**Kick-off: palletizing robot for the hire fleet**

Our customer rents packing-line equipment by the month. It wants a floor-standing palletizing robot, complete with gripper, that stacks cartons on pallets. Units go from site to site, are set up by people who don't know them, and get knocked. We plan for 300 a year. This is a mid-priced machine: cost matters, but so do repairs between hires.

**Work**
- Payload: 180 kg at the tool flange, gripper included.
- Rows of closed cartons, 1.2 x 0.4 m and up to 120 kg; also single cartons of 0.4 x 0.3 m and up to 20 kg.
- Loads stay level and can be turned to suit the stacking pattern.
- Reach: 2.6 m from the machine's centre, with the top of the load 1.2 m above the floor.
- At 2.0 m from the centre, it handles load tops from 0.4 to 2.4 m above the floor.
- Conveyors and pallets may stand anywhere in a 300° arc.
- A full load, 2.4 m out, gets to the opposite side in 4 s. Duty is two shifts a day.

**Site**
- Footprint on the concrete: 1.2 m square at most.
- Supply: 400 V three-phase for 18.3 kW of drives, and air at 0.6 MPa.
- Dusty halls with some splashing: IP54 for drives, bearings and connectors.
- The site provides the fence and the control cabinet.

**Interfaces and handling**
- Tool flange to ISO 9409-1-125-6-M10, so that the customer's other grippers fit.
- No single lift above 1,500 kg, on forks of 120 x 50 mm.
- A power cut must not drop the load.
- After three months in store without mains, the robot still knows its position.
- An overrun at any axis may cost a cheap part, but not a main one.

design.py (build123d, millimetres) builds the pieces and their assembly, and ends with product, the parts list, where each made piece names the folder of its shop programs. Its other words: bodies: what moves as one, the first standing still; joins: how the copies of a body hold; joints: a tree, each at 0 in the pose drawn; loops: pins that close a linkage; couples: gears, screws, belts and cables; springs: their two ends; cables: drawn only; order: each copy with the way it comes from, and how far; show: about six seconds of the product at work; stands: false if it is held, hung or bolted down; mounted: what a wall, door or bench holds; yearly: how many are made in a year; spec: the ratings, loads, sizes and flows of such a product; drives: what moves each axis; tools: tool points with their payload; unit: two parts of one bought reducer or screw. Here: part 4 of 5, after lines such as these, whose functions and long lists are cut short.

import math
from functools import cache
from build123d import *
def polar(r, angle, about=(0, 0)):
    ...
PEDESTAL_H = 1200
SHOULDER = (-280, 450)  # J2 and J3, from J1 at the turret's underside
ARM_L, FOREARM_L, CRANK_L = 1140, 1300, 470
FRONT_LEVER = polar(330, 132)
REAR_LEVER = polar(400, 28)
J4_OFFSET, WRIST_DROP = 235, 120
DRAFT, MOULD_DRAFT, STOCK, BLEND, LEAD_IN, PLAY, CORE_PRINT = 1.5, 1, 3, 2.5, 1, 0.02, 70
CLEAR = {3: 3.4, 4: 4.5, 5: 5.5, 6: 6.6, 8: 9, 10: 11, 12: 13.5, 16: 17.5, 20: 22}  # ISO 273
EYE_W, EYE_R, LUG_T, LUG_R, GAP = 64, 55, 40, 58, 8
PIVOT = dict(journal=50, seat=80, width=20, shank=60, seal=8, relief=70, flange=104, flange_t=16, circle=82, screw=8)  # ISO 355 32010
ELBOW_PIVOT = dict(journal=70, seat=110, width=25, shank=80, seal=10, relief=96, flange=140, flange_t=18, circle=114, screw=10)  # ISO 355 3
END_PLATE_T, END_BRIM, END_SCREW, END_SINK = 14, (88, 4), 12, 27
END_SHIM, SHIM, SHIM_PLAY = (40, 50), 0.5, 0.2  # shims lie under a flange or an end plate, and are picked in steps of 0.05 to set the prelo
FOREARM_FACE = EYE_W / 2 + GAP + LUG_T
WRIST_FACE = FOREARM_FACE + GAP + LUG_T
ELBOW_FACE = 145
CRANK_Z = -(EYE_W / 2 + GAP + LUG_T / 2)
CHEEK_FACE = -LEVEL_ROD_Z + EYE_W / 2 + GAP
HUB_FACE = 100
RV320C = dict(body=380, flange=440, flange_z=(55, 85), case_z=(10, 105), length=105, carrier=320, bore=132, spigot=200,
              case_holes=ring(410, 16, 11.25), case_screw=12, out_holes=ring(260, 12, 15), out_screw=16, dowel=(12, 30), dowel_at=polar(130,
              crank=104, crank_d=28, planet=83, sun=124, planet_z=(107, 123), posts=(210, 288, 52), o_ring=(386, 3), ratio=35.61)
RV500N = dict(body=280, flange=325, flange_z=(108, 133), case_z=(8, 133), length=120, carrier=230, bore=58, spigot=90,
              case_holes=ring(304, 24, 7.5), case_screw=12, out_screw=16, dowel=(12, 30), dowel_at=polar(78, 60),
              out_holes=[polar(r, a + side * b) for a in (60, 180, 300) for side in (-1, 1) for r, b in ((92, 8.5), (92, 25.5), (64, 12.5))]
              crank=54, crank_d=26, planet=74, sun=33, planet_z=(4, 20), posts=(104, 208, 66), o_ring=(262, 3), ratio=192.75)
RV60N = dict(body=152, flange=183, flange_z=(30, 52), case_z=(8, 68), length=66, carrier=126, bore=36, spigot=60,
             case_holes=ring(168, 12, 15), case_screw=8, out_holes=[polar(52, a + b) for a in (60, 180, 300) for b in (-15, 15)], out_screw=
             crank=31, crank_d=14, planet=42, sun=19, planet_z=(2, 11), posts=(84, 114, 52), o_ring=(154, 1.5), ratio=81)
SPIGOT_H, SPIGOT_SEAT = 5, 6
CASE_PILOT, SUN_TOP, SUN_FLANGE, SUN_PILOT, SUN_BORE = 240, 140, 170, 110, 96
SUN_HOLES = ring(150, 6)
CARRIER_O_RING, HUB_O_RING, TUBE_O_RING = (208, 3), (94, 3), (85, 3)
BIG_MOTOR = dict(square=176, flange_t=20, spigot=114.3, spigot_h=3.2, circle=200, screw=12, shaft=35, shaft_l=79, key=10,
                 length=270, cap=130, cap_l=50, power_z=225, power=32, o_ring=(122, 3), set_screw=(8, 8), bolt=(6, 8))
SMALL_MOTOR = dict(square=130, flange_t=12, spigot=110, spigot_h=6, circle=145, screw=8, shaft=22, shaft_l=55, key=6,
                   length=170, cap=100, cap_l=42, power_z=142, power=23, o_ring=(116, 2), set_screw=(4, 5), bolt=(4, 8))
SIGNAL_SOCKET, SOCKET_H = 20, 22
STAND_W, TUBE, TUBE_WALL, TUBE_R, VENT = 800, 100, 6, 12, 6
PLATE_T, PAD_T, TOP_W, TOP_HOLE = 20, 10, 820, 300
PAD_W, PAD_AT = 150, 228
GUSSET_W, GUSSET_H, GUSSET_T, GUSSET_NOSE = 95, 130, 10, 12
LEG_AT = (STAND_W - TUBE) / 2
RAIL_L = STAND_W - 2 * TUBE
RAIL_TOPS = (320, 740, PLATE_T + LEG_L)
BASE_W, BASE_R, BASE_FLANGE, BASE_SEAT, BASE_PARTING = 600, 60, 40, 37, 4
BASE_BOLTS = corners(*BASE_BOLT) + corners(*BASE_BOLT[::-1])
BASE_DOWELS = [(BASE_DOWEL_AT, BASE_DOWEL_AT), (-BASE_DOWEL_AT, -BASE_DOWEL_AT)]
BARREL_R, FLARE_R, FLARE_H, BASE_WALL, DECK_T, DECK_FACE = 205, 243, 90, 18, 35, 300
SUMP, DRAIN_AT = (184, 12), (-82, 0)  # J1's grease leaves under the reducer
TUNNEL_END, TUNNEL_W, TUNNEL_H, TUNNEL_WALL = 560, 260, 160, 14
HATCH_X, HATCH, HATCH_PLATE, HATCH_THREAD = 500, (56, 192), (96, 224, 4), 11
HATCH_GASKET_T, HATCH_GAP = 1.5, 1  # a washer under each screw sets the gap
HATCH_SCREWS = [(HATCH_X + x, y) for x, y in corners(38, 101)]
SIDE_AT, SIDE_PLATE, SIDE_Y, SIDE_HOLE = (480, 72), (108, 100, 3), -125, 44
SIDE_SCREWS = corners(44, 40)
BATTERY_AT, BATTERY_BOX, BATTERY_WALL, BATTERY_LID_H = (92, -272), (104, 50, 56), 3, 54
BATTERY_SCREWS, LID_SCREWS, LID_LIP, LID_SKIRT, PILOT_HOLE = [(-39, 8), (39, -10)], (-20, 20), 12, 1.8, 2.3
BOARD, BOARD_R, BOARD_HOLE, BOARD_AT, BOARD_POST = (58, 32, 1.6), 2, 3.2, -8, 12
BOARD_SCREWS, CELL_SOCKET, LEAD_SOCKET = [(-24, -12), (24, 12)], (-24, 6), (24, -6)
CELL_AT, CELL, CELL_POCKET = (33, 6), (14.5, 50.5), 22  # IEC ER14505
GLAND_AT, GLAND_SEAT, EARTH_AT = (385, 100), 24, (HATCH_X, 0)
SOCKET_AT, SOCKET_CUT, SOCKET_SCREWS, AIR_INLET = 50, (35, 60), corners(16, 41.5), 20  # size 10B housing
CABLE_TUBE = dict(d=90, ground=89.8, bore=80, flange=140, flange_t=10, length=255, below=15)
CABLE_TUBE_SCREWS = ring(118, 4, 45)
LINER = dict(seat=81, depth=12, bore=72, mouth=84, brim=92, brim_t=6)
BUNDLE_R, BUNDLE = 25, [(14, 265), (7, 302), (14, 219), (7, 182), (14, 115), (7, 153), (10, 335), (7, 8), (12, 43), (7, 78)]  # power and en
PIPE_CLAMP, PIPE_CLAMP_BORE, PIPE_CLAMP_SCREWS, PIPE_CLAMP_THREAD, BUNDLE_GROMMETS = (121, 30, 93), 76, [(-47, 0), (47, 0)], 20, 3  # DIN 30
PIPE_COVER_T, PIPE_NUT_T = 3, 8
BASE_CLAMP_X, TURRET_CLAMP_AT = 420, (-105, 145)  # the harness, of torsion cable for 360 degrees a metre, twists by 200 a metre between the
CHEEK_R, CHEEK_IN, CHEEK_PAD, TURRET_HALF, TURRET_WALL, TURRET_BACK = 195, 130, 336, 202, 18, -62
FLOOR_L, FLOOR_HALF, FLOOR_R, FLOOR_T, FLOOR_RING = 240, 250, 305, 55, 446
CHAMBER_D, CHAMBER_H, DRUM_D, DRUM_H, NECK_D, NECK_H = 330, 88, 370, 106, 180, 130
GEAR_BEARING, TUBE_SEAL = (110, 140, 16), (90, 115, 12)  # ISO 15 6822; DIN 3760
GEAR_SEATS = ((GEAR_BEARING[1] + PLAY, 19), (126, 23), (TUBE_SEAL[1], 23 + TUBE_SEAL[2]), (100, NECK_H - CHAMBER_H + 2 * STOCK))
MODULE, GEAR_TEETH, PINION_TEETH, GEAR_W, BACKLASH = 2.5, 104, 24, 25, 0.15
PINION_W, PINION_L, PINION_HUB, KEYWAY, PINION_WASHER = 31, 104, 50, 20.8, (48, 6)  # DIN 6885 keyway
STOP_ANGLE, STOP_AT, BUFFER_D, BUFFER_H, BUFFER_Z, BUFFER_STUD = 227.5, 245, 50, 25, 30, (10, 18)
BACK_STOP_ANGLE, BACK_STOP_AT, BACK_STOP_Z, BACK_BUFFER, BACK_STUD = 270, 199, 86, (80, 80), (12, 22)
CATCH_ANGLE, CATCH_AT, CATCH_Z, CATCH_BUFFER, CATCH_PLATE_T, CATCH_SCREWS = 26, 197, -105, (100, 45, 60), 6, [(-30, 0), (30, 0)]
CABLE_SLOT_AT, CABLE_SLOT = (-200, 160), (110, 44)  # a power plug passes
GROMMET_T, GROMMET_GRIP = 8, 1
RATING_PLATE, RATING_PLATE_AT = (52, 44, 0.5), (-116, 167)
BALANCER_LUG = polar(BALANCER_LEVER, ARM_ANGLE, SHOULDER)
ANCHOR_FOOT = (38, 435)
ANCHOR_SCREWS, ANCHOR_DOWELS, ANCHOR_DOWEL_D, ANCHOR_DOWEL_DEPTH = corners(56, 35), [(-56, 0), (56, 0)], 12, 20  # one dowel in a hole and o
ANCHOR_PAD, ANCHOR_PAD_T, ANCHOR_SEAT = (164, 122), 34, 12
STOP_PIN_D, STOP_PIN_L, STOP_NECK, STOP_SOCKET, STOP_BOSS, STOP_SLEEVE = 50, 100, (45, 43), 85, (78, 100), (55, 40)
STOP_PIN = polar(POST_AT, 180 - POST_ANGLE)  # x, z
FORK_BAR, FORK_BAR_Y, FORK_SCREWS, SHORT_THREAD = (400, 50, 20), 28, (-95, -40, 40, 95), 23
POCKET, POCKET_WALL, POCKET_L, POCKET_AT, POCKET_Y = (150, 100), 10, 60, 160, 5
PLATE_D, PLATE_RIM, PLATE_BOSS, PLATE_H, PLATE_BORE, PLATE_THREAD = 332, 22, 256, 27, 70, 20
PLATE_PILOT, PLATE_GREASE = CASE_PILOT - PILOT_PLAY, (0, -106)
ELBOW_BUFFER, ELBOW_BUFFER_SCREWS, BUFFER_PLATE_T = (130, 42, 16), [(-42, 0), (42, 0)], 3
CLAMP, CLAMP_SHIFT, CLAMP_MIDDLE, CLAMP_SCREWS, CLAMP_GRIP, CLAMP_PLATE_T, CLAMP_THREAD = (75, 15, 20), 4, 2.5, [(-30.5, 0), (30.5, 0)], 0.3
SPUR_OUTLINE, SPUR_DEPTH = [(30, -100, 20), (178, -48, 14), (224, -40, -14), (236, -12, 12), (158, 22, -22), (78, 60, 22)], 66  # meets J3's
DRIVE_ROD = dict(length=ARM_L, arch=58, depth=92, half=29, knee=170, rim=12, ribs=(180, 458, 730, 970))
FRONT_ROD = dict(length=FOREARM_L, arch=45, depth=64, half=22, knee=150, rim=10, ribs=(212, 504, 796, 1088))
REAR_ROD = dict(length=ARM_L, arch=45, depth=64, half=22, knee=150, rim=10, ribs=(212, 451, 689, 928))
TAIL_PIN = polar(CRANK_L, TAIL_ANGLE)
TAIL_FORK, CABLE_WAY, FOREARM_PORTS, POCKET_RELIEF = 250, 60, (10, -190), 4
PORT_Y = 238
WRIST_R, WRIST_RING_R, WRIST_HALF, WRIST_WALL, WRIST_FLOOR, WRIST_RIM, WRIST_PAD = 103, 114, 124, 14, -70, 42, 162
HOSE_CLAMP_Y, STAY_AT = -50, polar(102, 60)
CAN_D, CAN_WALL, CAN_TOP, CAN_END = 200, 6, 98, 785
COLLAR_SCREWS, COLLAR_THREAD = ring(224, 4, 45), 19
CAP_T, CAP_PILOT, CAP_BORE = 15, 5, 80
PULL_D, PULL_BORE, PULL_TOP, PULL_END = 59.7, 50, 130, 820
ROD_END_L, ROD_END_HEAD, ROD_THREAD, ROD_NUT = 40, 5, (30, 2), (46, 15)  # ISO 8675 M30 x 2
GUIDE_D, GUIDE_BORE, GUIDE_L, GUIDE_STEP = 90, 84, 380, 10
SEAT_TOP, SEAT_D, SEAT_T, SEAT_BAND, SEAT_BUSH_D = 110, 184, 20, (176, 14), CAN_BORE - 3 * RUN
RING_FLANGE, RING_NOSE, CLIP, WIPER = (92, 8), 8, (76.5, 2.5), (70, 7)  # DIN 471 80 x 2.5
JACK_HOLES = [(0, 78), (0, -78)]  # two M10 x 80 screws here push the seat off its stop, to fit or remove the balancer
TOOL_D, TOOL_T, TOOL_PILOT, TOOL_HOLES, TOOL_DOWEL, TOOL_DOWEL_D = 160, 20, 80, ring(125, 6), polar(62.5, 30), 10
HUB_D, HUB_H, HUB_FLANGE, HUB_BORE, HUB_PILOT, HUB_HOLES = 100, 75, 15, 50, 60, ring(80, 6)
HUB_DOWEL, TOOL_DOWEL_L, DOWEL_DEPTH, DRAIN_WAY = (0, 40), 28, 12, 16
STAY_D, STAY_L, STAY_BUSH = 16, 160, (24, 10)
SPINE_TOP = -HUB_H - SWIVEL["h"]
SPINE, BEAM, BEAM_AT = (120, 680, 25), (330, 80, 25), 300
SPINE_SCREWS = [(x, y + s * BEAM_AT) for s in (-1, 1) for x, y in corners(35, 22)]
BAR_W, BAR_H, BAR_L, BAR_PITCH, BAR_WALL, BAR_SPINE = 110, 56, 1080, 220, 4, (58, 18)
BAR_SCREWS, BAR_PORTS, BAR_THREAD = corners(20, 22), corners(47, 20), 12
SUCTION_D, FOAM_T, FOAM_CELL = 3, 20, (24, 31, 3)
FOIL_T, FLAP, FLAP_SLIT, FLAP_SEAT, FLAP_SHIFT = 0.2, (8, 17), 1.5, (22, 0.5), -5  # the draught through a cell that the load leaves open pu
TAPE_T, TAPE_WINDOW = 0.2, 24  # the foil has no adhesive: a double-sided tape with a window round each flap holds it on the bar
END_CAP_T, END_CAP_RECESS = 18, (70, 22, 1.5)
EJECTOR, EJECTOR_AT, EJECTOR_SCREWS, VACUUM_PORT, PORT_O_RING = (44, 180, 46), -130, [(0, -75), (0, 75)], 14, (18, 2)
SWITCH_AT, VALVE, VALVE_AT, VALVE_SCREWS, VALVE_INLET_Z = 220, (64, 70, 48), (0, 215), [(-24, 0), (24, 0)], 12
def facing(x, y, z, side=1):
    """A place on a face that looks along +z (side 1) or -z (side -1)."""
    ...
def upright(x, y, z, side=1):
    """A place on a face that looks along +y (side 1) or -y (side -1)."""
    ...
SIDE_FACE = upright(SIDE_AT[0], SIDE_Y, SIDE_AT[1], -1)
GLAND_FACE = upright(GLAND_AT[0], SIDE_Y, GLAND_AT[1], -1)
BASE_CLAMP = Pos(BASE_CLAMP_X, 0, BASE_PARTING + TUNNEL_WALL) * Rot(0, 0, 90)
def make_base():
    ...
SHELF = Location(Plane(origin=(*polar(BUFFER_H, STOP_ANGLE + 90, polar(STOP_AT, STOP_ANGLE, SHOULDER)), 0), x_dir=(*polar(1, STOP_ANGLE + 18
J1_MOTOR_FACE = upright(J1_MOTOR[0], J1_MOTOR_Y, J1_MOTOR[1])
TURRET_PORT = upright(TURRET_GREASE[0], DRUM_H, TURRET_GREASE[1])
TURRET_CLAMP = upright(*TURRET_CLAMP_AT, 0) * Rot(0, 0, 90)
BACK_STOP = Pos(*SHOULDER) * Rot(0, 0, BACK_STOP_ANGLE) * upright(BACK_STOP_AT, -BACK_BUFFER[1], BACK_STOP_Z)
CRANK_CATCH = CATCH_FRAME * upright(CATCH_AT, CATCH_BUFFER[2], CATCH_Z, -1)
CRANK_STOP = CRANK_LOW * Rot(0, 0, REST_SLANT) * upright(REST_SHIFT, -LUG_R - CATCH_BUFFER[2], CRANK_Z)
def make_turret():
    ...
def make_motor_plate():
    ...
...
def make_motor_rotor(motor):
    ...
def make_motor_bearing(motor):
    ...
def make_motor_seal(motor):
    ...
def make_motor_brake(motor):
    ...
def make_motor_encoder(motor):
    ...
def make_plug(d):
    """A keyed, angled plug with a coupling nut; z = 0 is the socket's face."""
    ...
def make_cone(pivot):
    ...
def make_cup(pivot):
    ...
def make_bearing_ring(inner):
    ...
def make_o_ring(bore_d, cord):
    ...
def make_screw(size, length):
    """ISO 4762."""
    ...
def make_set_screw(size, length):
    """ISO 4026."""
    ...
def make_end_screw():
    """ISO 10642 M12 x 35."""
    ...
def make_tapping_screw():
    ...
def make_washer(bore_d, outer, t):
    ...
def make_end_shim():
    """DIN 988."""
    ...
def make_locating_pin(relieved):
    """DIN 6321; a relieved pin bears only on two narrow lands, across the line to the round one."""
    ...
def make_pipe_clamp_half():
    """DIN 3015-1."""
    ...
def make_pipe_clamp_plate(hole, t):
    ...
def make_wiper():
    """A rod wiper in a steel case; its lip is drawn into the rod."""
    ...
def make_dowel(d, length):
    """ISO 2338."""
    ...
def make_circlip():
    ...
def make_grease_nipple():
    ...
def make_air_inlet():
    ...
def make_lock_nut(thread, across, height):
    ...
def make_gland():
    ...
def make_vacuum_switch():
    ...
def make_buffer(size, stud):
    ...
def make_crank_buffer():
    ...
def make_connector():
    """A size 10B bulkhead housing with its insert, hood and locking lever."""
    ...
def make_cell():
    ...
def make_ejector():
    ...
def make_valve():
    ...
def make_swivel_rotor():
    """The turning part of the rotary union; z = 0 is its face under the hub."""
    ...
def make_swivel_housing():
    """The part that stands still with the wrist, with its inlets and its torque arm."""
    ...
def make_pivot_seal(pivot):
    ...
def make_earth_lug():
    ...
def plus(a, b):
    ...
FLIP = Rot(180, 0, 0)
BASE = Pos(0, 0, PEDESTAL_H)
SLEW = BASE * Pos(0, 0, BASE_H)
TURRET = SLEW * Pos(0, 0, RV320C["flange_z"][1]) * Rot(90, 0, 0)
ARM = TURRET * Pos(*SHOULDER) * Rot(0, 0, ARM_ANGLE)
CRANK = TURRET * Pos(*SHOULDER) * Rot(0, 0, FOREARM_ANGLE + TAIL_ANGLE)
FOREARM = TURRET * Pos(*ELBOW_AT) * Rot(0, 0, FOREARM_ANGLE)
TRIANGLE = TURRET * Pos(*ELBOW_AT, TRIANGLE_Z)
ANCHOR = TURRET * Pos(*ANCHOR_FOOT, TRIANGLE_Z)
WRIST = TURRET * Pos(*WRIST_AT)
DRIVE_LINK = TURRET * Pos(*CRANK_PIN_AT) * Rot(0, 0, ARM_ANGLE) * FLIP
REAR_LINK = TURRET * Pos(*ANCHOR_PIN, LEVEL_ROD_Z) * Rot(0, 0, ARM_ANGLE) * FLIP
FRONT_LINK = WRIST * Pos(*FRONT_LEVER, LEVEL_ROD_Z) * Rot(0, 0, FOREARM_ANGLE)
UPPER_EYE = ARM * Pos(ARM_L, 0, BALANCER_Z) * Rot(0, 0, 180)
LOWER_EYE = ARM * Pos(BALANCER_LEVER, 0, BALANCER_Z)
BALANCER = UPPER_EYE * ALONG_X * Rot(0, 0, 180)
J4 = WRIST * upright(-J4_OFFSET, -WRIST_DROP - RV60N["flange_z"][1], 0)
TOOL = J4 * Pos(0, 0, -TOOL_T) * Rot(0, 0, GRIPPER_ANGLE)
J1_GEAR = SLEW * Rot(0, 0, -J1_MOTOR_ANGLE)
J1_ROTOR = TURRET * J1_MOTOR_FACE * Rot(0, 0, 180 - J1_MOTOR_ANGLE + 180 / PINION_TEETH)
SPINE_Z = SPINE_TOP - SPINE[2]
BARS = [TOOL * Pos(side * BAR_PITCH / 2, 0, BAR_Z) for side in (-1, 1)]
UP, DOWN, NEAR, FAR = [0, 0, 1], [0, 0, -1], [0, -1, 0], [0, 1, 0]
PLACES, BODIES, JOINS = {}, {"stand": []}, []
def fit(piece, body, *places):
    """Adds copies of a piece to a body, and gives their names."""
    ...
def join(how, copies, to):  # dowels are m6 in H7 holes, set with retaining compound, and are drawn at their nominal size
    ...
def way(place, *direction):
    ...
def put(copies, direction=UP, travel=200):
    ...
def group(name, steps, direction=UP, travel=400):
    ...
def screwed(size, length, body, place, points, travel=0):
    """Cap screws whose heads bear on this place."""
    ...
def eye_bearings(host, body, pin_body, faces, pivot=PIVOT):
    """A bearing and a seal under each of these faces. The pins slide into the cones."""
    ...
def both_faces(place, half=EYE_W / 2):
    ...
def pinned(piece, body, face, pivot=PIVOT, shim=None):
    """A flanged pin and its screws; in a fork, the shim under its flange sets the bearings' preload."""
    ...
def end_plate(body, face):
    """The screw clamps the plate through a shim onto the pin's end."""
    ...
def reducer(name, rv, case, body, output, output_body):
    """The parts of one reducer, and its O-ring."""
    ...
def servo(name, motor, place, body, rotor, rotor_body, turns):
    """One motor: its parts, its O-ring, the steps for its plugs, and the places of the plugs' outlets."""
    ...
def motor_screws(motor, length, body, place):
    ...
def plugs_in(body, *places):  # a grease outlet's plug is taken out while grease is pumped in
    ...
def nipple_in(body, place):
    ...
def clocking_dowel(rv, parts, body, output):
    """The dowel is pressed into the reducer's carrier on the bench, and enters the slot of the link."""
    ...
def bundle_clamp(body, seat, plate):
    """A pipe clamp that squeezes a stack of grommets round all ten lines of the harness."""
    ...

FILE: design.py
def harness_clamp(body, seat, travel):
    return [put(fit("Harness clamp", body, seat), way(seat), travel), put(fit("Clamp plate", body, seat * Pos(0, 0, CLAMP[2])), way(seat), travel),
            screwed(6, 30, body, seat * Pos(0, 0, CLAMP[2] + CLAMP_PLATE_T), CLAMP_SCREWS, travel)]


def input_gear(name, motor, motor_z, body, place):
    """A reducer's input gear goes on the motor's keyed shaft, and a set screw holds it."""
    screw = place * set_screw_place(motor, motor_z)
    return [put(fit(f"{name} input gear", body, place), way(place, 0, 0, -1), 100), put(fit("Set screw M{}x{}".format(*motor["set_screw"]), body, screw), way(screw), 15)]


# Pedestal: MIG fillets all round
QUARTERS = [Rot(0, 0, 90 * k) for k in range(4)]
feet = fit("Foot", "stand", *[q * Pos(LEG_AT, LEG_AT) for q in QUARTERS])
legs = fit("Leg", "stand", *[q * Pos(LEG_AT, LEG_AT, PLATE_T) for q in QUARTERS])
order = [put(feet), put(legs)]
for k, q in enumerate(QUARTERS):
    gussets = fit("Gusset", "stand", q * Pos(STAND_W / 2, LEG_AT + GUSSET_T / 2, PLATE_T) * Rot(90, 0, 0), q * Pos(LEG_AT - GUSSET_T / 2, STAND_W / 2, PLATE_T) * Rot(90, 90, 0))
    rails = fit("Rail", "stand", *[q * Pos(-RAIL_L / 2, LEG_AT, top - TUBE / 2) * Rot(90, 90, 0) for top in RAIL_TOPS])
    join("weld", [feet[k]], [legs[k]])
    join("weld", gussets, [feet[k], legs[k]])
    join("weld", rails, [legs[k], legs[(k + 1) % 4]])
    order += [put(gussets), put(rails, way(q, 0, 1, 0))]
top_plate = fit("Top plate", "stand", Pos(0, 0, RAIL_TOPS[-1]))
pads = fit("Pad", "stand", *[q * Pos(PAD_AT, PAD_AT, PEDESTAL_H - PAD_T) for q in QUARTERS])
base_dowels = [n for piece, p in zip(("Locating pin", "Diamond pin"), BASE_DOWELS) for n in fit(piece, "stand", Pos(*p, PEDESTAL_H - PAD_T) * Rot(0, 0, 45))]
join("weld", top_plate, legs + [f"Rail-{3 * k + 3}" for k in range(4)])
join("press", base_dowels, top_plate)
order += [put(top_plate), put(pads), put(base_dowels)]

# The base and its fittings
base, base_clamp = fit("Base", "stand", BASE), BASE * BASE_CLAMP
order += [put(base), put(fit("Washer M20", "stand", *[BASE * Pos(*p, BASE_SEAT) for p in BASE_BOLTS])), screwed(20, 70, "stand", BASE * Pos(0, 0, BASE_SEAT + 3), BASE_BOLTS)]
order += [{"group": "base clamp", "steps": bundle_clamp("stand", base_clamp, "Pipe clamp nut plate")}, {"put": ["@base clamp"], "path": [[HATCH_X - BASE_CLAMP_X, 0, 0], [0, 0, 200]]},
          screwed(6, 120, "stand", base_clamp * facing(0, 0, -TUNNEL_WALL, -1), PIPE_CLAMP_SCREWS)]
earth = BASE * Pos(*EARTH_AT, BASE_PARTING + TUNNEL_WALL) * Rot(0, 0, 90)
hatch, side_plate, gland = BASE * Pos(HATCH_X, 0, TUNNEL_H + HATCH_GAP), BASE * SIDE_FACE, BASE * GLAND_FACE
sockets = [hatch * Pos(*p, HATCH_PLATE[2]) for p in SOCKET_PLACES]
air_inlet = side_plate * Pos(0, 0, SIDE_PLATE[2])
order += [put(fit("Earth lug", "stand", earth), UP, 30), put(fit("Lock washer", "stand", earth * Pos(0, 0, 1)), UP, 30), screwed(6, 12, "stand", earth * Pos(0, 0, 1.7), [(0, 0)]),
          put(fit("Hatch gasket", "stand", hatch * Pos(0, 0, -HATCH_GAP)), UP, 40), put(fit("Washer M5", "stand", *[BASE * Pos(*p, TUNNEL_H) for p in HATCH_SCREWS]), UP, 40),
          put(fit("Connector plate", "stand", hatch), UP, 40), screwed(5, 12, "stand", Pos(-HATCH_X, 0, HATCH_PLATE[2]) * hatch, HATCH_SCREWS),
          put(fit("Power connector", "stand", sockets[0]) + fit("Signal connector", "stand", sockets[1]), UP, 40), screwed(4, 8, "stand", hatch * Pos(0, 0, HATCH_PLATE[2] + 4), SOCKET_HOLES),
          *group("air inlet", [put(fit("Side plate", "stand", side_plate)), put(fit("Air inlet", "stand", air_inlet), NEAR, 40), put(fit("Inlet nut", "stand", side_plate * FLIP), FAR, 40)], NEAR, 60),
          screwed(5, 12, "stand", air_inlet, SIDE_SCREWS), put(fit("Cable gland", "stand", gland), NEAR, 20)]
battery = BASE * Pos(*BATTERY_AT, BASE_FLANGE)
board, lead = battery * Pos(BOARD_AT, 0, BOARD_POST), battery * LEAD_PLACE
order += [put(fit("Battery box", "stand", battery), UP, 30), screwed(5, 12, "stand", battery * Pos(0, 0, BATTERY_WALL), BATTERY_SCREWS, 200),
          put(fit("Cable gland", "stand", lead), way(lead), 20), put(fit("Gland nut", "stand", lead * facing(0, 0, -BATTERY_WALL, -1)), way(lead, 0, 0, -1), 15), put(fit("Battery board", "stand", board), UP, 70),
          put(fit("Tapping screw", "stand", *[board * Pos(*p, BOARD[2]) for p in BOARD_SCREWS]), UP, 70), put(fit("Backup cell", "stand", battery * Pos(*CELL_AT, BATTERY_WALL)), UP, 70),
          put(fit("Battery lid", "stand", battery * Pos(0, 0, BATTERY_BOX[2])), UP, 20), put(fit("Tapping screw", "stand", *[battery * p for p in lid_screw_places(BATTERY_BOX[2])]), NEAR, 20)]

# J1 is built from below on the upturned turret, lowered on the base, and screwed on through the pedestal's top
turret = fit("Turret", "turret", TURRET)
tube_seal = fit("Cable tube seal", "turret", SLEW * Pos(0, 0, RV320C["flange_z"][1] + CHAMBER_H - STOCK + GEAR_SEATS[2][1]) * FLIP)
gear_bearing = [fit(f"Gear bearing {part} ring", body, J1_GEAR * Pos(0, 0, SUN_TOP + GEAR_JOURNAL_Z)) for part, body in (("outer", "turret"), ("inner", "J1 gear"))]
j1_reducer, j1_ring = reducer("J1 reducer", RV320C, SLEW, "turret", SLEW, "stand")
centre_gear = fit("Centre gear", "J1 gear", J1_GEAR * Pos(0, 0, SUN_TOP))
join("press", tube_seal, turret)
join("press", gear_bearing[1], centre_gear)
cable_tube = SLEW * Pos(0, 0, -DECK_T)
stop_place = TURRET * upright(STOP_PIN[0], 0, STOP_PIN[1])
stop_pin, stop_sleeve = fit("Stop pin", "turret", stop_place), fit("Stop sleeve", "turret", stop_place * Pos(0, 0, 2 - STOP_PIN_L))
tube, tube_flange = fit("Cable tube", "stand", cable_tube), fit("Tube flange", "stand", cable_tube * Pos(0, 0, -CABLE_TUBE["flange_t"]))

liners = fit("Tube liner", "stand", cable_tube * facing(0, 0, -CABLE_TUBE["below"], -1), cable_tube * Pos(0, 0, CABLE_TUBE["length"]))
join("press", stop_sleeve, stop_pin)
join("weld", tube_flange, tube)
join("press", liners, tube)
order += group("slewing unit", [
    put(turret), put(tube_seal, DOWN),
    *group("J1 gearing", [put(j1_reducer + fit("J1 reducer sun", "J1 gear", J1_GEAR)), clocking_dowel(RV320C, j1_reducer, "stand", SLEW), put(j1_ring), put(centre_gear),
                          screwed(8, 30, "J1 gear", J1_GEAR * Pos(0, 0, SUN_TOP + GEAR_W - 8.5), SUN_HOLES), put(gear_bearing[0] + gear_bearing[1], UP, 40)], DOWN),
    screwed(12, 50, "turret", SLEW * facing(0, 0, RV320C["flange_z"][0], -1), RV320C["case_holes"]),
    put(stop_pin, DOWN), screwed(12, 35, "turret", stop_place * Pos(0, 0, STOP_BOSS[1]), [(0, 0)]), put(stop_sleeve, DOWN, 60),
    put(fit("Carrier O-ring", "stand", SLEW * Pos(0, 0, 0.39 * CARRIER_O_RING[1])), DOWN)])
order += [screwed(16, 60, "stand", cable_tube * FLIP, RV320C["out_holes"], 450),
          *group("cable tube", [put(tube), put(tube_flange, DOWN, 40), put(liners[:1], DOWN, 40), put(fit("Tube O-ring", "stand", cable_tube * Pos(0, 0, sum(TUBE_GROOVE[1:]) / 2)), UP, 300)], DOWN, 600),
          screwed(6, 20, "stand", cable_tube * facing(0, 0, -CABLE_TUBE["flange_t"], -1), CABLE_TUBE_SCREWS, 450), put(liners[1:], UP, 40),
          *plugs_in("stand", cable_tube * facing(*DRAIN_AT, 0, -1))]
turret_clamp = TURRET * TURRET_CLAMP
order += [*bundle_clamp("turret", turret_clamp, "Pipe clamp cover"), screwed(6, 110, "turret", turret_clamp * Pos(0, 0, PIPE_CLAMP[2] + PIPE_COVER_T), PIPE_CLAMP_SCREWS)]

j1_place = TURRET * J1_MOTOR_FACE * Rot(0, 0, -90)
j1_motor, ring_1, j1_plugs, j1_outlets = servo("Main motor", BIG_MOTOR, j1_place, "turret", J1_ROTOR, "J1 rotor", (0, 45))
pinion_end = J1_ROTOR * Pos(0, 0, -BIG_MOTOR["spigot_h"] - 0.8 - PINION_L)
order += group("J1 motor", [put(j1_motor), put(ring_1, DOWN), put(fit("Pinion", "J1 rotor", pinion_end), DOWN), put(fit("Pinion washer", "J1 rotor", pinion_end * FLIP), DOWN),
                            screwed(12, 60, "J1 rotor", pinion_end * facing(0, 0, -PINION_WASHER[1], -1), [(0, 0)])], UP, 700)
order += [motor_screws(BIG_MOTOR, 40, "turret", j1_place), *j1_plugs, nipple_in("turret", TURRET * TURRET_PORT)]
for piece, side in (("Near grommet", 1), ("Far grommet", -1)):
    grommet = fit(piece, "turret", TURRET * Pos(*CABLE_SLOT_AT, side * (TURRET_HALF - TURRET_WALL / 2) - GROMMET_T / 2))
    join("press", grommet, turret)
    order.append(put(grommet, way(TURRET, 0, 0, side), 30))
rating_plate = fit("Rating plate", "turret", TURRET * Pos(*RATING_PLATE_AT, TURRET_HALF))
join("glue", rating_plate, turret)
order.append(put(rating_plate, NEAR, 30))

# Fork pockets and buffers
for side in (1, -1):
    bar_place = TURRET * Pos(0, FORK_BAR_Y, 0) * Rot(0, 90 - 90 * side, 0) * Pos(0, 0, FLOOR_HALF)
    bar = fit("Fork bar", "turret", bar_place)
    pockets = fit("Fork pocket", "turret", *[bar_place * Pos(x - POCKET_L / 2, POCKET_Y - FORK_BAR_Y, FORK_BAR[2] + POCKET[0] / 2) * ALONG_X for x in (-POCKET_AT, POCKET_AT)])
    join("weld", pockets, bar)
    order += group(f"fork bracket {side}", [put(bar), put(pockets, way(bar_place))], way(bar_place), 200)
    order.append(screwed(12, 40, "turret", bar_place * Pos(0, 0, FORK_BAR[2]), [(x, 0) for x in FORK_SCREWS]))
order.append(put(fit("Shoulder buffer", "turret", *[TURRET * SHELF * Pos(0, y) for y in (BUFFER_Z, -BUFFER_Z)]), way(TURRET * SHELF), 60))
order += [put(fit(piece, "turret", TURRET * seat), way(TURRET * seat), 30) for piece, seat in (("Back buffer", BACK_STOP), ("Crank buffer", CRANK_CATCH), ("Crank buffer", CRANK_STOP))]
order += [screwed(8, 20, "turret", TURRET * seat * Pos(0, 0, CATCH_PLATE_T), CATCH_SCREWS, CATCH_BUFFER[2]) for seat in (CRANK_CATCH, CRANK_STOP)]

# J3 and J2: the crank is lowered between the cheeks and pushed against the far one, and then the lower arm is lowered beside it
lower_arm, crank = fit("Lower arm", "lower arm", ARM), fit("Crank", "crank", CRANK * Pos(0, 0, CRANK_Z))
SHOULDER_MOTOR_Z = RV500N["flange_z"][1] + PLATE_H
shoulder_outlets, shoulder_steps = [], []
for axis, link, body, frame, side, drain in (("J2", lower_arm, "lower arm", ARM, 1, ARM_DRAIN), ("J3", crank, "crank", CRANK, -1, Pos(0, 0, CRANK_Z) * CRANK_DRAIN)):
    case, output = TURRET * facing(*SHOULDER, side * HUB_FACE, side), frame * facing(0, 0, side * HUB_FACE, side)
    out, plate, place = way(case), case * Pos(0, 0, RV500N["flange_z"][1]) * Rot(0, 0, 90 - 90 * side), case * Pos(0, 0, SHOULDER_MOTOR_Z)
    parts, o_ring = reducer("Shoulder reducer", RV500N, case, "turret", output, body)
    motor, motor_ring, plugs, outlets = servo("Main motor", BIG_MOTOR, place, "turret", place, f"{axis} rotor", (-90 * side, -90 * side))
    shoulder_outlets.append(outlets)
    inward = [-v for v in out]
    face_rings = [n for piece, o in (("Carrier O-ring", CARRIER_O_RING), ("Hub O-ring", HUB_O_RING)) for n in fit(piece, body, output * Pos(0, 0, 0.39 * o[1]))]
    shoulder_steps.append([
        {"group": body, "steps": [put(link), *plugs_in(body, frame * drain)]}, {"put": ["@" + body], "path": [[0, -SPUR_DEPTH, 0]] * (side < 0) + [[0, 0, 500]]},
        *group(f"{axis} reducer", [put(parts), clocking_dowel(RV500N, parts, body, output), put(face_rings, inward, 40)], out, 200),
        screwed(16, 130, body, output * Pos(0, 0, RV500N["length"] - 16.5), RV500N["out_holes"]), put(o_ring, out, 40), put(fit("Motor plate", "turret", plate), out, 60),
        screwed(12, 55, "turret", plate * Pos(0, 0, PLATE_RIM - 12.5), RV500N["case_holes"]), nipple_in("turret", plate * Pos(*PLATE_GREASE, PLATE_H)),
        *group(f"{axis} motor", [put(motor), put(motor_ring, inward, 100), *input_gear("Shoulder reducer", BIG_MOTOR, SHOULDER_MOTOR_Z, f"{axis} rotor", case)], out, 200),
        motor_screws(BIG_MOTOR, 35, "turret", place), *plugs])
order += shoulder_steps[1] + shoulder_steps[0]
for k, seat in enumerate((ARM * LIP, ARM * SLOPE)):
    backing, elbow_buffer = fit("Buffer plate", "lower arm", seat), fit("Elbow buffer", "lower arm", seat * Pos(0, 0, BUFFER_PLATE_T))
    join("glue", elbow_buffer, backing)
    order += [*group(f"elbow buffer {k + 1}", [put(backing), put(elbow_buffer, way(seat), 20)], way(seat), 40), screwed(6, 12, "lower arm", seat * Pos(0, 0, BUFFER_PLATE_T), ELBOW_BUFFER_SCREWS, 35)]
for seat in CLAMP_SEATS:
    order += harness_clamp("lower arm", ARM * seat, 240)

# Forearm and drive rod
forearm = fit("Forearm", "forearm", FOREARM)
elbow_steps = eye_bearings(forearm, "forearm", "lower arm", both_faces(FOREARM, FOREARM_FACE), ELBOW_PIVOT)
tip_steps = eye_bearings(forearm, "forearm", "wrist", both_faces(FOREARM * Pos(-FOREARM_L, 0), FOREARM_FACE))
port_grommets = fit("Port grommet", "forearm", *[FOREARM * upright(x, PORT_Y - GROMMET_T, 0) for x in FOREARM_PORTS])
join("press", port_grommets, forearm)
order += group("forearm", [put(forearm), *elbow_steps, *tip_steps, put(port_grommets, way(FOREARM, 0, 1, 0), 30), *harness_clamp("forearm", FOREARM * FOREARM_CLAMP, 240)])
for piece, face in zip(("Near elbow pin", "Far elbow pin"), both_faces(ARM * Pos(ARM_L, 0), ELBOW_FACE)):
    order += pinned(piece, "lower arm", face, ELBOW_PIVOT, "Elbow shim")


def rod_with_bearings(piece, body, frame, rod, first_body, second_body):
    """A rod with the bearings of both eyes."""
    link = fit(piece, body, frame)
    return [put(link), *eye_bearings(link, body, first_body, both_faces(frame)), *eye_bearings(link, body, second_body, both_faces(frame * Pos(rod["length"], 0)))]


def overhung(body, flange):
    """A rod pin through its lug and the eye, and the end plate that clamps the cones on it."""
    return pinned("Rod pin", body, flange) + end_plate(body, flange * facing(0, 0, -LUG_T - GAP - EYE_W, -1))


order += group("drive rod", rod_with_bearings("Drive rod", "drive rod", DRIVE_LINK, DRIVE_ROD, "crank", "forearm"), [1, 0, 0])
tail_near, tail_far = both_faces(FOREARM * Pos(*TAIL_PIN), FOREARM_FACE)  # the shim on the spigot sets the preload, and the one under the sleeve's flange fills the gap that is left
order += [*pinned("Tail pin", "forearm", tail_near), put(fit("End shim", "forearm", tail_near * Pos(0, 0, SPIGOT_ROOT) * FLIP), way(tail_far), 90),
          *pinned("Tail sleeve", "forearm", tail_far, shim="Pivot shim"), screwed(END_SCREW, 55, "forearm", tail_far * Pos(0, 0, SHIM + SLEEVE_SEAT), [(0, 0)])]
order += overhung("crank", CRANK * facing(CRANK_L, 0, CRANK_Z - LUG_T / 2, -1))

# Wrist and J4
j4_output, j4_place = TOOL * Pos(0, 0, TOOL_T), WRIST * J4_MOTOR_FACE * Rot(0, 0, -90)
J4_MOTOR_Z = RV60N["flange_z"][1] + WRIST_DROP + WRIST_FLOOR
j4_reducer, j4_ring = reducer("J4 reducer", RV60N, J4, "wrist", j4_output, "tool")
j4_motor, ring_4, j4_plugs, j4_outlets = servo("J4 motor", SMALL_MOTOR, j4_place, "wrist", j4_place, "J4 rotor", (90, 90))
tool_flange = fit("Tool flange", "tool", TOOL)
order += group("wrist", [
    put(fit("Wrist", "wrist", WRIST)), *group("J4 gearing", [put(j4_reducer), clocking_dowel(RV60N, j4_reducer, "tool", j4_output), put(j4_ring, UP, 60),
                                                             *plugs_in("tool", j4_output * facing(0, 0, -2 * SPIGOT_H - 0.5, -1))], DOWN, 120),
    screwed(8, 35, "wrist", J4 * facing(0, 0, RV60N["flange_z"][0], -1), RV60N["case_holes"]),
    *group("J4 motor", [put(j4_motor), put(ring_4, DOWN, 80), *input_gear("J4 reducer", SMALL_MOTOR, J4_MOTOR_Z, "J4 rotor", J4 * Rot(0, 0, -90))], UP, 500),
    motor_screws(SMALL_MOTOR, 25, "wrist", j4_place), *j4_plugs, nipple_in("wrist", WRIST * WRIST_PORT), *[step for seat in WRIST_CLAMPS for step in harness_clamp("wrist", WRIST * seat, 60)],
    put(tool_flange, DOWN, 40),
    screwed(10, 25, "tool", TOOL * facing(0, 0, 10.5, -1), RV60N["out_holes"])], way(FOREARM, -1, 0, 0), 200)
for face in both_faces(WRIST, WRIST_FACE):
    order += pinned("Trunnion", "wrist", face, shim="Pivot shim")

# The levelling linkage goes on link by link: each rod is laid beside its lugs, and then its pins slide in
triangle, anchor = fit("Triangle", "triangle", TRIANGLE), fit("Anchor", "turret", ANCHOR)
anchor_dowels = fit("Dowel 12x50", "turret", *[TURRET * Pos(*plus(ANCHOR_FOOT, p), -CHEEK_FACE - ANCHOR_DOWEL_DEPTH) for p in ANCHOR_DOWELS])
join("press", anchor_dowels, turret)
order += [put(anchor_dowels, FAR, 40), put(anchor, FAR, 60), screwed(12, 60, "turret", ANCHOR * facing(0, 0, -ANCHOR_SEAT, -1), ANCHOR_SCREWS),
          *group("triangle", [put(triangle), *eye_bearings(triangle, "triangle", "lower arm", both_faces(TRIANGLE))], FAR, 100), *end_plate("lower arm", both_faces(TRIANGLE)[1]),
          *group("rear rod", rod_with_bearings("Rear levelling rod", "rear rod", REAR_LINK, REAR_ROD, "turret", "triangle"), [1, 0, 0], 200),
          *overhung("triangle", TRIANGLE * facing(*REAR_LEVER, -LUG_T / 2, -1)), *overhung("turret", ANCHOR * facing(*ANCHOR_EYE, -LUG_T / 2, -1)),
          *group("front rod", rod_with_bearings("Front levelling rod", "front rod", FRONT_LINK, FRONT_ROD, "wrist", "triangle"), UP, 200),
          *overhung("triangle", TRIANGLE * facing(*FRONT_LEVER, -LUG_T / 2, -1)), *overhung("wrist", WRIST * facing(*FRONT_LEVER, LUG_T - WRIST_FACE))]


# Balancer: head, tube and collar are welded on a mandrel and honed; seat, guide tube and rod end are welded to the pull rod; a press shuts the cap on the springs.
# The rod is guided at two places only, by the seat's bush in the honed can and by the ring in the cap.
# Two jack screws hold it at its length until it hangs on its pins; their holes then take a grease nipple and a plug.
def down_balancer(piece, body, distance):
    return fit(piece, body, BALANCER * Pos(0, 0, distance))


head, eye = fit("Balancer head", "balancer", UPPER_EYE), fit("Balancer eye", "balancer rod", LOWER_EYE)
collar = fit("Balancer collar", "balancer", BALANCER * facing(0, 0, CAN_END, -1))
can, cap, guide_ring, circlip, wiper = (down_balancer(p, "balancer", s) for p, s in (
    ("Balancer tube", CAN_TOP), ("Front cap", CAN_END), ("Guide ring", CAN_END), ("Circlip", CAN_END + CAP_T + 0.2), ("Wiper", CAN_END + RING_END - WIPER[1])))
seat, seat_bush, guide, pull_rod, rod_end, rod_nut = (down_balancer(p, "balancer rod", s) for p, s in (
    ("Spring seat", SEAT_TOP), ("Seat bush", SEAT_TOP), ("Guide tube", SEAT_TOP + SEAT_T + GUIDE_STEP), ("Pull rod", PULL_TOP), ("Rod end", PULL_END), ("Rod nut", PULL_END + ROD_END_HEAD)))
springs = down_balancer("Inner spring", "balancer", SEAT_TOP + SEAT_T) + down_balancer("Outer spring", "balancer", SEAT_TOP + SEAT_T)
join("weld", head + collar, can)
join("weld", seat + rod_end, pull_rod)
join("weld", guide, seat)
for a, b in ((seat_bush, seat), (guide_ring, cap), (wiper, guide_ring)):
    join("press", a, b)
join("snap", circlip, guide_ring)
along, against = way(BALANCER), way(BALANCER, 0, 0, -1)
order += pinned("Balancer pin", "turret", TURRET * facing(*BALANCER_LUG, CHEEK_FACE))
order += group("balancer", [
    put(head), put(can, along, 600), put(collar, along, 100), *eye_bearings(head, "balancer", "lower arm", both_faces(UPPER_EYE)),
    *group("pull rod", [put(pull_rod), put(seat, against, 40), put(rod_end, along, 60), put(guide, along, 750), put(seat_bush, against, 30)], along, 750), put(springs, along, 750),
    *group("front cap", [put(cap), put(guide_ring, against, 50), put(circlip, along, 30), put(wiper, along, 30)], along, 100),
    screwed(10, 30, "balancer", BALANCER * Pos(0, 0, CAN_END + CAP_T), COLLAR_SCREWS),
    *group("balancer eye", [put(eye), *eye_bearings(eye, "balancer rod", "turret", both_faces(LOWER_EYE)), put(rod_nut, against, 70)], along, 80)], NEAR, 450)
order += end_plate("lower arm", both_faces(UPPER_EYE)[0]) + end_plate("turret", both_faces(LOWER_EYE)[0])
order += [nipple_in("balancer", UPPER_EYE * JACK_FACE * Pos(*JACK_HOLES[0])), *plugs_in("balancer", UPPER_EYE * JACK_FACE * Pos(*JACK_HOLES[1]))]

# Gripper
beams = [TOOL * Pos(0, side * BEAM_AT, SPINE_Z - BEAM[2]) for side in (-1, 1)]
valve, swivel, swivel_housing = TOOL * Pos(*VALVE_AT, SPINE_TOP), TOOL * Pos(0, 0, -HUB_H), J4 * Pos(0, 0, -TOOL_T - HUB_H)
ejectors = [bar * Pos(0, EJECTOR_AT, BAR_H / 2) * Rot(0, 0, 180) for bar in BARS]
switches = [bar * Pos(0, SWITCH_AT, BAR_H / 2) for bar in BARS]
spine = fit("Spine", "tool", TOOL * Pos(0, 0, SPINE_Z))
steps = [put(spine), put(fit("Cross beam", "tool", *beams), DOWN), screwed(8, 45, "tool", TOOL * Pos(0, 0, SPINE_TOP), SPINE_SCREWS)]
for k, bar in enumerate(BARS):
    sole = bar * Pos(0, 0, -BAR_H / 2 - TAPE_T)
    section, tape = fit("Vacuum bar", "tool", bar), fit("Foil tape", "tool", sole)
    foil, foam = fit("Valve foil", "tool", sole * Pos(0, 0, -FOIL_T)), fit("Foam", "tool", sole * Pos(0, 0, -FOIL_T - FOAM_T))
    join("glue", tape, section + foil)
    join("glue", foam, foil)
    built = [put(section)]
    for end in (bar * upright(0, side * BAR_L / 2, 0, side) for side in (1, -1)):
        built += [put(fit("Cap gasket", "tool", end), way(end), 20), put(fit("End cap", "tool", end), way(end), 20),
                  screwed(5, 20, "tool", end * Pos(0, 0, END_CAP_T - 5.5), BAR_PORTS)]
    built += [put(tape, DOWN), put(foil, DOWN), put(foam, DOWN), put(fit("Port O-ring", "tool", ejectors[k] * Pos(0, 0, 0.39 * PORT_O_RING[1]))), put(fit("Ejector", "tool", ejectors[k])),
              screwed(5, 20, "tool", ejectors[k] * Pos(0, 0, 10), EJECTOR_SCREWS), put(fit("Vacuum switch", "tool", switches[k]))]
    steps += [*group(f"vacuum bar {k + 1}", built, DOWN, 150), screwed(6, 35, "tool", bar * Pos(0, 0, BAR_H / 2 + BEAM[2]), BAR_TOP_HOLES)]
steps += [put(fit("Valve", "tool", valve)), screwed(5, 20, "tool", valve * Pos(0, 0, 10), VALVE_SCREWS)]
hub, swivel_rotor = fit("Gripper hub", "tool", TOOL), fit("Swivel rotor", "tool", swivel)
tool_dowel = fit("Dowel 10x28", "tool", TOOL * Pos(*TOOL_DOWEL, -DOWEL_DEPTH))  # it leaves with the hub, so that the flange takes grippers without a hole for it
hub_dowel, spine_dowel = (fit("Dowel 10x28", "tool", TOOL * facing(*HUB_DOWEL, z + DOWEL_DEPTH, -1)) for z in (-HUB_H, SPINE_TOP))
stay, stay_bush = fit("Swivel stay", "wrist", WRIST * STAY_SEAT), fit("Swivel bush", "wrist", swivel_housing * facing(*STAY_AT, -1, -1))
for a, b in ((tool_dowel, hub), (hub_dowel + spine_dowel, swivel_rotor), (stay_bush, stay)):
    join("press", a, b)
steps += group("swivel", [put(swivel_rotor + fit("Swivel housing", "wrist", swivel_housing) + stay_bush), put(hub_dowel, UP, 40), put(spine_dowel, DOWN, 40)], UP, 60)
order += [*group("gripper hub", [put(hub), put(tool_dowel, UP, 40)], DOWN, 40), screwed(10, 30, "tool", TOOL * facing(0, 0, -HUB_FLANGE, -1), TOOL_HOLES),
          put(stay, DOWN, 40), screwed(10, 180, "wrist", WRIST * STAY_SEAT * Pos(0, 0, STAY_L), [(0, 0)]),
          *group("gripper", steps, DOWN, 200), screwed(10, 120, "tool", TOOL * facing(0, 0, SPINE_Z, -1), HUB_HOLES)]


def copies(piece, shape):
    return [place * shape for place in PLACES[piece]]


if __name__ == "__main__":
    assembly = Compound(children=[
        *copies("Foot", make_foot()),  # Foot
        *copies("Leg", make_leg()),  # Leg
        *copies("Gusset", make_gusset()),  # Gusset
        *copies("Rail", make_rail()),  # Rail
        *copies("Top plate", make_top_plate()),  # Top plate
        *copies("Pad", make_pad()),  # Pad
        *copies("Locating pin", make_locating_pin(relieved=False)),  # Locating pin
        *copies("Diamond pin", make_locating_pin(relieved=True)),  # Diamond pin

        *copies("Base", make_base()),  # Base
        *copies("Pipe clamp half", make_pipe_clamp_half()),  # Pipe clamp half
        *copies("Pipe clamp nut plate", make_pipe_clamp_plate(6, PIPE_NUT_T)),  # Pipe clamp nut plate
        *copies("Pipe clamp cover", make_pipe_clamp_plate(CLEAR[6], PIPE_COVER_T)),  # Pipe clamp cover
        *copies("Bundle grommet", make_bundle_grommet()),  # Bundle grommet
        *copies("Earth lug", make_earth_lug()),  # Earth lug
        *copies("Lock washer", make_washer(6.4, 11, 0.7)),  # Lock washer
        *copies("Hatch gasket", make_hatch_gasket()),  # Hatch gasket
        *copies("Connector plate", make_connector_plate()),  # Connector plate
        *copies("Power connector", make_connector()),  # Power connector
        *copies("Signal connector", make_connector()),  # Signal connector
        *copies("Side plate", make_side_plate()),  # Side plate
        *copies("Air inlet", make_air_inlet()),  # Air inlet
        *copies("Inlet nut", make_lock_nut(AIR_INLET, 24, 6)),  # Inlet nut
        *copies("Cable gland", make_gland()),  # Cable gland
        *copies("Battery box", make_battery_box()),  # Battery box
        *copies("Gland nut", make_lock_nut(12, 17, 5)),  # Gland nut
        *copies("Battery board", make_battery_board()),  # Battery board
        *copies("Tapping screw", make_tapping_screw()),  # Tapping screw
        *copies("Backup cell", make_cell()),  # Backup cell
        *copies("Battery lid", make_battery_lid()),  # Battery lid
        *copies("Turret", make_turret()),  # Turret
        *copies("Cable tube seal", make_lip_seal(*TUBE_SEAL)),  # Cable tube seal
        *copies("Gear bearing outer ring", make_bearing_ring(inner=False)),  # Gear bearing outer ring
        *copies("Gear bearing inner ring", make_bearing_ring(inner=True)),  # Gear bearing inner ring
        *copies("J1 reducer case", make_reducer_case(RV320C)),  # J1 reducer case
        *copies("J1 reducer carrier", make_reducer_carrier(RV320C)),  # J1 reducer carrier
        *copies("J1 reducer front disc", make_cycloid_disc(RV320C, -1)),  # J1 reducer front disc
        *copies("J1 reducer rear disc", make_cycloid_disc(RV320C, 1)),  # J1 reducer rear disc
        *copies("J1 reducer crankshaft", make_reducer_crank(RV320C)),  # J1 reducer crankshaft
        *copies("J1 reducer main bearing", make_main_bearing(RV320C)),  # J1 reducer main bearing
        *copies("J1 reducer seal", make_output_seal(RV320C)),  # J1 reducer seal
        *copies("J1 reducer O-ring", make_o_ring(*RV320C["o_ring"])),  # J1 reducer O-ring
        *copies("Centre gear", make_centre_gear()),  # Centre gear
        *copies("J1 reducer sun", make_j1_sun()),  # J1 reducer sun
        *copies("Stop pin", make_stop_pin()),  # Stop pin
        *copies("Stop sleeve", make_round_tube(STOP_SLEEVE[0], STOP_NECK[0] - GROMMET_GRIP, STOP_SLEEVE[1])),  # Stop sleeve
        *copies("Carrier O-ring", make_o_ring(*CARRIER_O_RING)),  # Carrier O-ring
        *copies("Cable tube", make_cable_tube()),  # Cable tube
        *copies("Tube flange", make_tube_flange()),  # Tube flange
        *copies("Tube liner", make_tube_liner()),  # Tube liner
        *copies("Tube O-ring", make_o_ring(*TUBE_O_RING)),  # Tube O-ring
        *copies("Main motor housing", make_motor_housing(BIG_MOTOR)),  # Main motor housing
        *copies("Main motor stator", make_motor_stator(BIG_MOTOR)),  # Main motor stator
        *copies("Main motor brake", make_motor_brake(BIG_MOTOR)),  # Main motor brake
        *copies("Main motor encoder", make_motor_encoder(BIG_MOTOR)),  # Main motor encoder
        *copies("Main motor bolt", make_screw(*BIG_MOTOR["bolt"])),  # Main motor bolt
        *copies("Main motor bearing", make_motor_bearing(BIG_MOTOR)),  # Main motor bearing
        *copies("Main motor seal", make_motor_seal(BIG_MOTOR)),  # Main motor seal
        *copies("Main motor rotor", make_motor_rotor(BIG_MOTOR)),  # Main motor rotor
        *copies("Main motor plug", make_plug(BIG_MOTOR["power"])),  # Main motor plug
        *copies("Encoder plug", make_plug(SIGNAL_SOCKET)),  # Encoder plug
        *copies("Main motor O-ring", make_o_ring(*BIG_MOTOR["o_ring"])),  # Main motor O-ring
        *copies("Pinion", make_pinion()),  # Pinion
        *copies("Pinion washer", make_pinion_washer()),  # Pinion washer
        *copies("Grease nipple", make_grease_nipple()),  # Grease nipple
        *copies("Rating plate", make_rating_plate()),  # Rating plate
        *copies("Near grommet", make_near_grommet()),  # Near grommet
        *copies("Far grommet", make_far_grommet()),  # Far grommet
        *copies("Fork bar", make_fork_bar()),  # Fork bar
        *copies("Fork pocket", make_fork_pocket()),  # Fork pocket
        *copies("Shoulder buffer", make_buffer((BUFFER_D, BUFFER_H), BUFFER_STUD)),  # Shoulder buffer
        *copies("Back buffer", make_buffer(BACK_BUFFER, BACK_STUD)),  # Back buffer
        *copies("Crank buffer", make_crank_buffer()),  # Crank buffer
        *copies("Lower arm", make_lower_arm()),  # Lower arm
        *copies("Crank", make_crank()),  # Crank
        *copies("Shoulder reducer case", make_reducer_case(RV500N)),  # Shoulder reducer case
        *copies("Shoulder reducer carrier", make_reducer_carrier(RV500N)),  # Shoulder reducer carrier
        *copies("Shoulder reducer front disc", make_cycloid_disc(RV500N, -1)),  # Shoulder reducer front disc
        *copies("Shoulder reducer rear disc", make_cycloid_disc(RV500N, 1)),  # Shoulder reducer rear disc
        *copies("Shoulder reducer crankshaft", make_reducer_crank(RV500N)),  # Shoulder reducer crankshaft
        *copies("Shoulder reducer main bearing", make_main_bearing(RV500N)),  # Shoulder reducer main bearing
        *copies("Shoulder reducer seal", make_output_seal(RV500N)),  # Shoulder reducer seal
        *copies("Shoulder reducer O-ring", make_o_ring(*RV500N["o_ring"])),  # Shoulder reducer O-ring
        *copies("Hub O-ring", make_o_ring(*HUB_O_RING)),  # Hub O-ring
        *copies("Motor plate", make_motor_plate()),  # Motor plate
        *copies("Shoulder reducer input gear", make_input_gear(RV500N, BIG_MOTOR, SHOULDER_MOTOR_Z)),  # Shoulder reducer input gear
        *copies("Buffer plate", make_buffer_plate()),  # Buffer plate
        *copies("Elbow buffer", make_elbow_buffer()),  # Elbow buffer
        *copies("Harness clamp", make_harness_clamp()),  # Harness clamp
        *copies("Clamp plate", make_clamp_plate()),  # Clamp plate
        *copies("Forearm", make_forearm()),  # Forearm
        *copies("Elbow bearing cone", make_cone(ELBOW_PIVOT)),  # Elbow bearing cone
        *copies("Elbow bearing cup", make_cup(ELBOW_PIVOT)),  # Elbow bearing cup
        *copies("Elbow seal", make_pivot_seal(ELBOW_PIVOT)),  # Elbow seal
        *copies("Elbow shim", make_elbow_shim()),  # Elbow shim
        *copies("Pivot bearing cone", make_cone(PIVOT)),  # Pivot bearing cone
        *copies("Pivot bearing cup", make_cup(PIVOT)),  # Pivot bearing cup
        *copies("Pivot seal", make_pivot_seal(PIVOT)),  # Pivot seal
        *copies("Pivot shim", make_pivot_shim()),  # Pivot shim
        *copies("Port grommet", make_port_grommet()),  # Port grommet
        *copies("Near elbow pin", make_near_elbow_pin()),  # Near elbow pin
        *copies("Far elbow pin", make_far_elbow_pin()),  # Far elbow pin
        *copies("Drive rod", make_drive_rod()),  # Drive rod
        *copies("Trunnion", make_trunnion()),  # Trunnion
        *copies("Tail pin", make_tail_pin()),  # Tail pin
        *copies("Tail sleeve", make_tail_sleeve()),  # Tail sleeve
        *copies("Rod pin", make_rod_pin()),  # Rod pin
        *copies("End shim", make_end_shim()),  # End shim
        *copies("End plate", make_end_plate()),  # End plate
        *copies("End screw", make_end_screw()),  # End screw
        *copies("Front levelling rod", make_front_rod()),  # Front levelling rod
        *copies("J4 reducer case", make_reducer_case(RV60N)),  # J4 reducer case
        *copies("J4 reducer carrier", make_reducer_carrier(RV60N)),  # J4 reducer carrier
        *copies("J4 reducer front disc", make_cycloid_disc(RV60N, -1)),  # J4 reducer front disc
        *copies("J4 reducer rear disc", make_cycloid_disc(RV60N, 1)),  # J4 reducer rear disc
        *copies("J4 reducer crankshaft", make_reducer_crank(RV60N)),  # J4 reducer crankshaft
        *copies("J4 reducer main bearing", make_main_bearing(RV60N)),  # J4 reducer main bearing
        *copies("J4 reducer seal", make_output_seal(RV60N)),  # J4 reducer seal
        *copies("J4 reducer O-ring", make_o_ring(*RV60N["o_ring"])),  # J4 reducer O-ring
        *copies("J4 motor housing", make_motor_housing(SMALL_MOTOR)),  # J4 motor housing
        *copies("J4 motor stator", make_motor_stator(SMALL_MOTOR)),  # J4 motor stator
        *copies("J4 motor brake", make_motor_brake(SMALL_MOTOR)),  # J4 motor brake
        *copies("J4 motor encoder", make_motor_encoder(SMALL_MOTOR)),  # J4 motor encoder
        *copies("J4 motor bolt", make_screw(*SMALL_MOTOR["bolt"])),  # J4 motor bolt
        *copies("J4 motor bearing", make_motor_bearing(SMALL_MOTOR)),  # J4 motor bearing
        *copies("J4 motor seal", make_motor_seal(SMALL_MOTOR)),  # J4 motor seal
        *copies("J4 motor rotor", make_motor_rotor(SMALL_MOTOR)),  # J4 motor rotor
        *copies("J4 motor plug", make_plug(SMALL_MOTOR["power"])),  # J4 motor plug
        *copies("J4 motor O-ring", make_o_ring(*SMALL_MOTOR["o_ring"])),  # J4 motor O-ring
        *copies("Tool flange", make_tool_flange()),  # Tool flange
        *copies("Wrist", make_wrist()),  # Wrist
        *copies("J4 reducer input gear", make_input_gear(RV60N, SMALL_MOTOR, J4_MOTOR_Z)),  # J4 reducer input gear
        *copies("Triangle", make_triangle()),  # Triangle
        *copies("Anchor", make_anchor()),  # Anchor
        *copies("Rear levelling rod", make_rear_rod()),  # Rear levelling rod
        *copies("Balancer head", make_balancer_head()),  # Balancer head
        *copies("Balancer eye", make_balancer_eye()),  # Balancer eye
        *copies("Guide tube", make_guide_tube()),  # Guide tube
        *copies("Balancer tube", make_balancer_tube()),  # Balancer tube
        *copies("Balancer collar", make_balancer_collar()),  # Balancer collar
        *copies("Front cap", make_front_cap()),  # Front cap
        *copies("Wiper", make_wiper()),  # Wiper
        *copies("Guide ring", make_guide_ring()),  # Guide ring
        *copies("Spring seat", make_spring_seat()),  # Spring seat
        *copies("Seat bush", make_seat_bush()),  # Seat bush
        *copies("Pull rod", make_pull_rod()),  # Pull rod
        *copies("Rod end", make_rod_end()),  # Rod end
        *copies("Rod nut", make_lock_nut(ROD_THREAD[0], *ROD_NUT)),  # Rod nut
        *copies("Inner spring", make_inner_spring()),  # Inner spring
        *copies("Outer spring", make_outer_spring()),  # Outer spring
        *copies("Circlip", make_circlip()),  # Circlip
        *copies("Balancer pin", make_balancer_pin()),  # Balancer pin
        *copies("Spine", make_spine()),  # Spine
        *copies("Cross beam", make_cross_beam()),  # Cross beam
        *copies("Vacuum bar", make_vacuum_bar()),  # Vacuum bar
        *copies("Foil tape", make_foil_tape()),  # Foil tape
        *copies("Valve foil", make_valve_foil()),  # Valve foil
        *copies("Foam", make_foam()),  # Foam
        *copies("Cap gasket", make_cap_gasket()),  # Cap gasket
        *copies("End cap", make_end_cap()),  # End cap
        *copies("Port O-ring", make_o_ring(*PORT_O_RING)),  # Port O-ring
        *copies("Ejector", make_ejector()),  # Ejector
        *copies("Vacuum switch", make_vacuum_switch()),  # Vacuum switch
        *copies("Valve", make_valve()),  # Valve
        *copies("Gripper hub", make_gripper_hub()),  # Gripper hub
        *copies("Swivel rotor", make_swivel_rotor()),  # Swivel rotor
        *copies("Swivel housing", make_swivel_housing()),  # Swivel housing
        *copies("Swivel bush", make_round_tube(STAY_BUSH[0], STAY_D - GROMMET_GRIP / 2, STAY_BUSH[1])),  # Swivel bush
        *copies("Swivel stay", make_swivel_stay()),  # Swivel stay
        *copies("Dowel 8x16", make_dowel(8, 16)),  # Dowel 8x16
        *copies("Dowel 10x28", make_dowel(TOOL_DOWEL_D, TOOL_DOWEL_L)),  # Dowel 10x28
        *copies("Dowel 12x30", make_dowel(12, 30)),  # Dowel 12x30
        *copies("Dowel 12x50", make_dowel(12, 50)),  # Dowel 12x50
        *copies("Screw M4x8", make_screw(4, 8)),  # Screw M4x8
        *copies("Screw M5x12", make_screw(5, 12)),  # Screw M5x12
        *copies("Screw M5x20", make_screw(5, 20)),  # Screw M5x20
        *copies("Screw M6x12", make_screw(6, 12)),  # Screw M6x12
        *copies("Screw M6x20", make_screw(6, 20)),  # Screw M6x20
        *copies("Screw M6x30", make_screw(6, 30)),  # Screw M6x30
        *copies("Screw M6x35", make_screw(6, 35)),  # Screw M6x35
        *copies("Screw M6x110", make_screw(6, 110)),  # Screw M6x110
        *copies("Screw M6x120", make_screw(6, 120)),  # Screw M6x120
        *copies("Screw M8x20", make_screw(8, 20)),  # Screw M8x20
        *copies("Screw M8x25", make_screw(8, 25)),  # Screw M8x25
        *copies("Screw M8x30", make_screw(8, 30)),  # Screw M8x30
        *copies("Screw M8x35", make_screw(8, 35)),  # Screw M8x35
        *copies("Screw M8x45", make_screw(8, 45)),  # Screw M8x45
        *copies("Screw M10x25", make_screw(10, 25)),  # Screw M10x25
        *copies("Screw M10x30", make_screw(10, 30)),  # Screw M10x30
        *copies("Screw M10x120", make_screw(10, 120)),  # Screw M10x120
        *copies("Screw M10x180", make_screw(10, 180)),  # Screw M10x180
        *copies("Screw M12x35", make_screw(12, 35)),  # Screw M12x35
        *copies("Screw M12x40", make_screw(12, 40)),  # Screw M12x40
        *copies("Screw M12x50", make_screw(12, 50)),  # Screw M12x50
        *copies("Screw M12x55", make_screw(12, 55)),  # Screw M12x55
        *copies("Screw M12x60", make_screw(12, 60)),  # Screw M12x60
        *copies("Screw M16x60", make_screw(16, 60)),  # Screw M16x60
        *copies("Screw M16x130", make_screw(16, 130)),  # Screw M16x130
        *copies("Screw M20x70", make_screw(20, 70)),  # Screw M20x70
        *copies("Set screw M4x5", make_set_screw(4, 5)),  # Set screw M4x5
        *copies("Set screw M8x8", make_set_screw(8, 8)),  # Set screw M8x8
        *copies("Set screw M10x10", make_set_screw(10, 10)),  # Set screw M10x10
        *copies("Washer M5", make_washer(5.3, 10, HATCH_GAP)),  # Washer M5
        *copies("Washer M20", make_washer(21, 37, 3)),  # Washer M20
    ])

# ---------------------------------------------------------------- Cables

def cable(d, finish, *stops):
    """A cable round corners (body, frame, x, y, z). At a corner on a joint, body is a pair: the one before and the one after."""
    points = [(frame * Pos(*p)).position for _, frame, *p in stops]
    bodies = [b if isinstance(b, tuple) else (b, b) for b, *_ in stops]
    runs = [b - a for a, b in zip(points, points[1:])]
    # Two corners share the run between them by how sharply they turn; one on a joint keeps a full share.
    turns = [0, *[max(math.tan(math.radians(a.get_angle(b)) / 2), 0.02 if len(set(pair)) == 1 else 1) for a, b, pair in zip(runs, runs[1:], bodies[1:])], 0]
    through = [(bodies[0][0], points[0], runs[0])]
    for k in range(1, len(runs)):
        back = min(10 * d, *[0.95 * runs[j].length * turns[k] / (turns[j] + turns[j + 1]) for j in (k - 1, k)])
        through += [(bodies[k][0], points[k] - runs[k - 1].normalized() * back, runs[k - 1]), (bodies[k][1], points[k] + runs[k].normalized() * back, runs[k])]
    through.append((bodies[-1][1], points[-1], runs[-1]))
    return {"d": d, "finish": finish, "through": [[b, [round(v, 1) for v in p], [round(v, 4) for v in r.normalized()]] for b, p, r in through]}


ORANGE, BLACK, PALE = "#e8571a rubber", "black rubber", "#e4e4de plastic"


def up_the_tube(start, lane, lead=56):
    """From the base's tunnel through its clamp, up one lane of the cable tube, and through the turret's clamp."""
    x, y = polar(BUNDLE_R, BUNDLE[lane][1])
    z, half = PIPE_CLAMP[2] / 2 + x, BUNDLE_GROMMETS * GROMMET_T / 2
    return [*start, ("stand", base_clamp, y, -lead, z), ("stand", base_clamp, y, -half, z), ("stand", base_clamp, y, half, z), ("stand", base_clamp, y, BASE_CLAMP_X - x, z),
            ("stand", cable_tube, x, y, -CABLE_TUBE["below"]), ("turret", cable_tube, x, y, CABLE_TUBE["length"] - LINER["depth"]),
            *[("turret", turret_clamp, y, run, z) for run in (TURRET_CLAMP_AT[0] - x, -half, half)]]


def from_socket(k, y, lane):
    drop = TUNNEL_H + HATCH_PLATE[2] - BASE_PARTING - TUNNEL_WALL - PIPE_CLAMP[2] / 2 - polar(BUNDLE_R, BUNDLE[lane][1])[0]
    return up_the_tube([("stand", sockets[k], 0, y, -22), ("stand", sockets[k], 0, y, -(22 + drop) / 2)], lane)


def past_the_clamp(lane, run):
    x, y = polar(BUNDLE_R, BUNDLE[lane][1])
    return ("turret", turret_clamp, y, run, PIPE_CLAMP[2] / 2 + x)
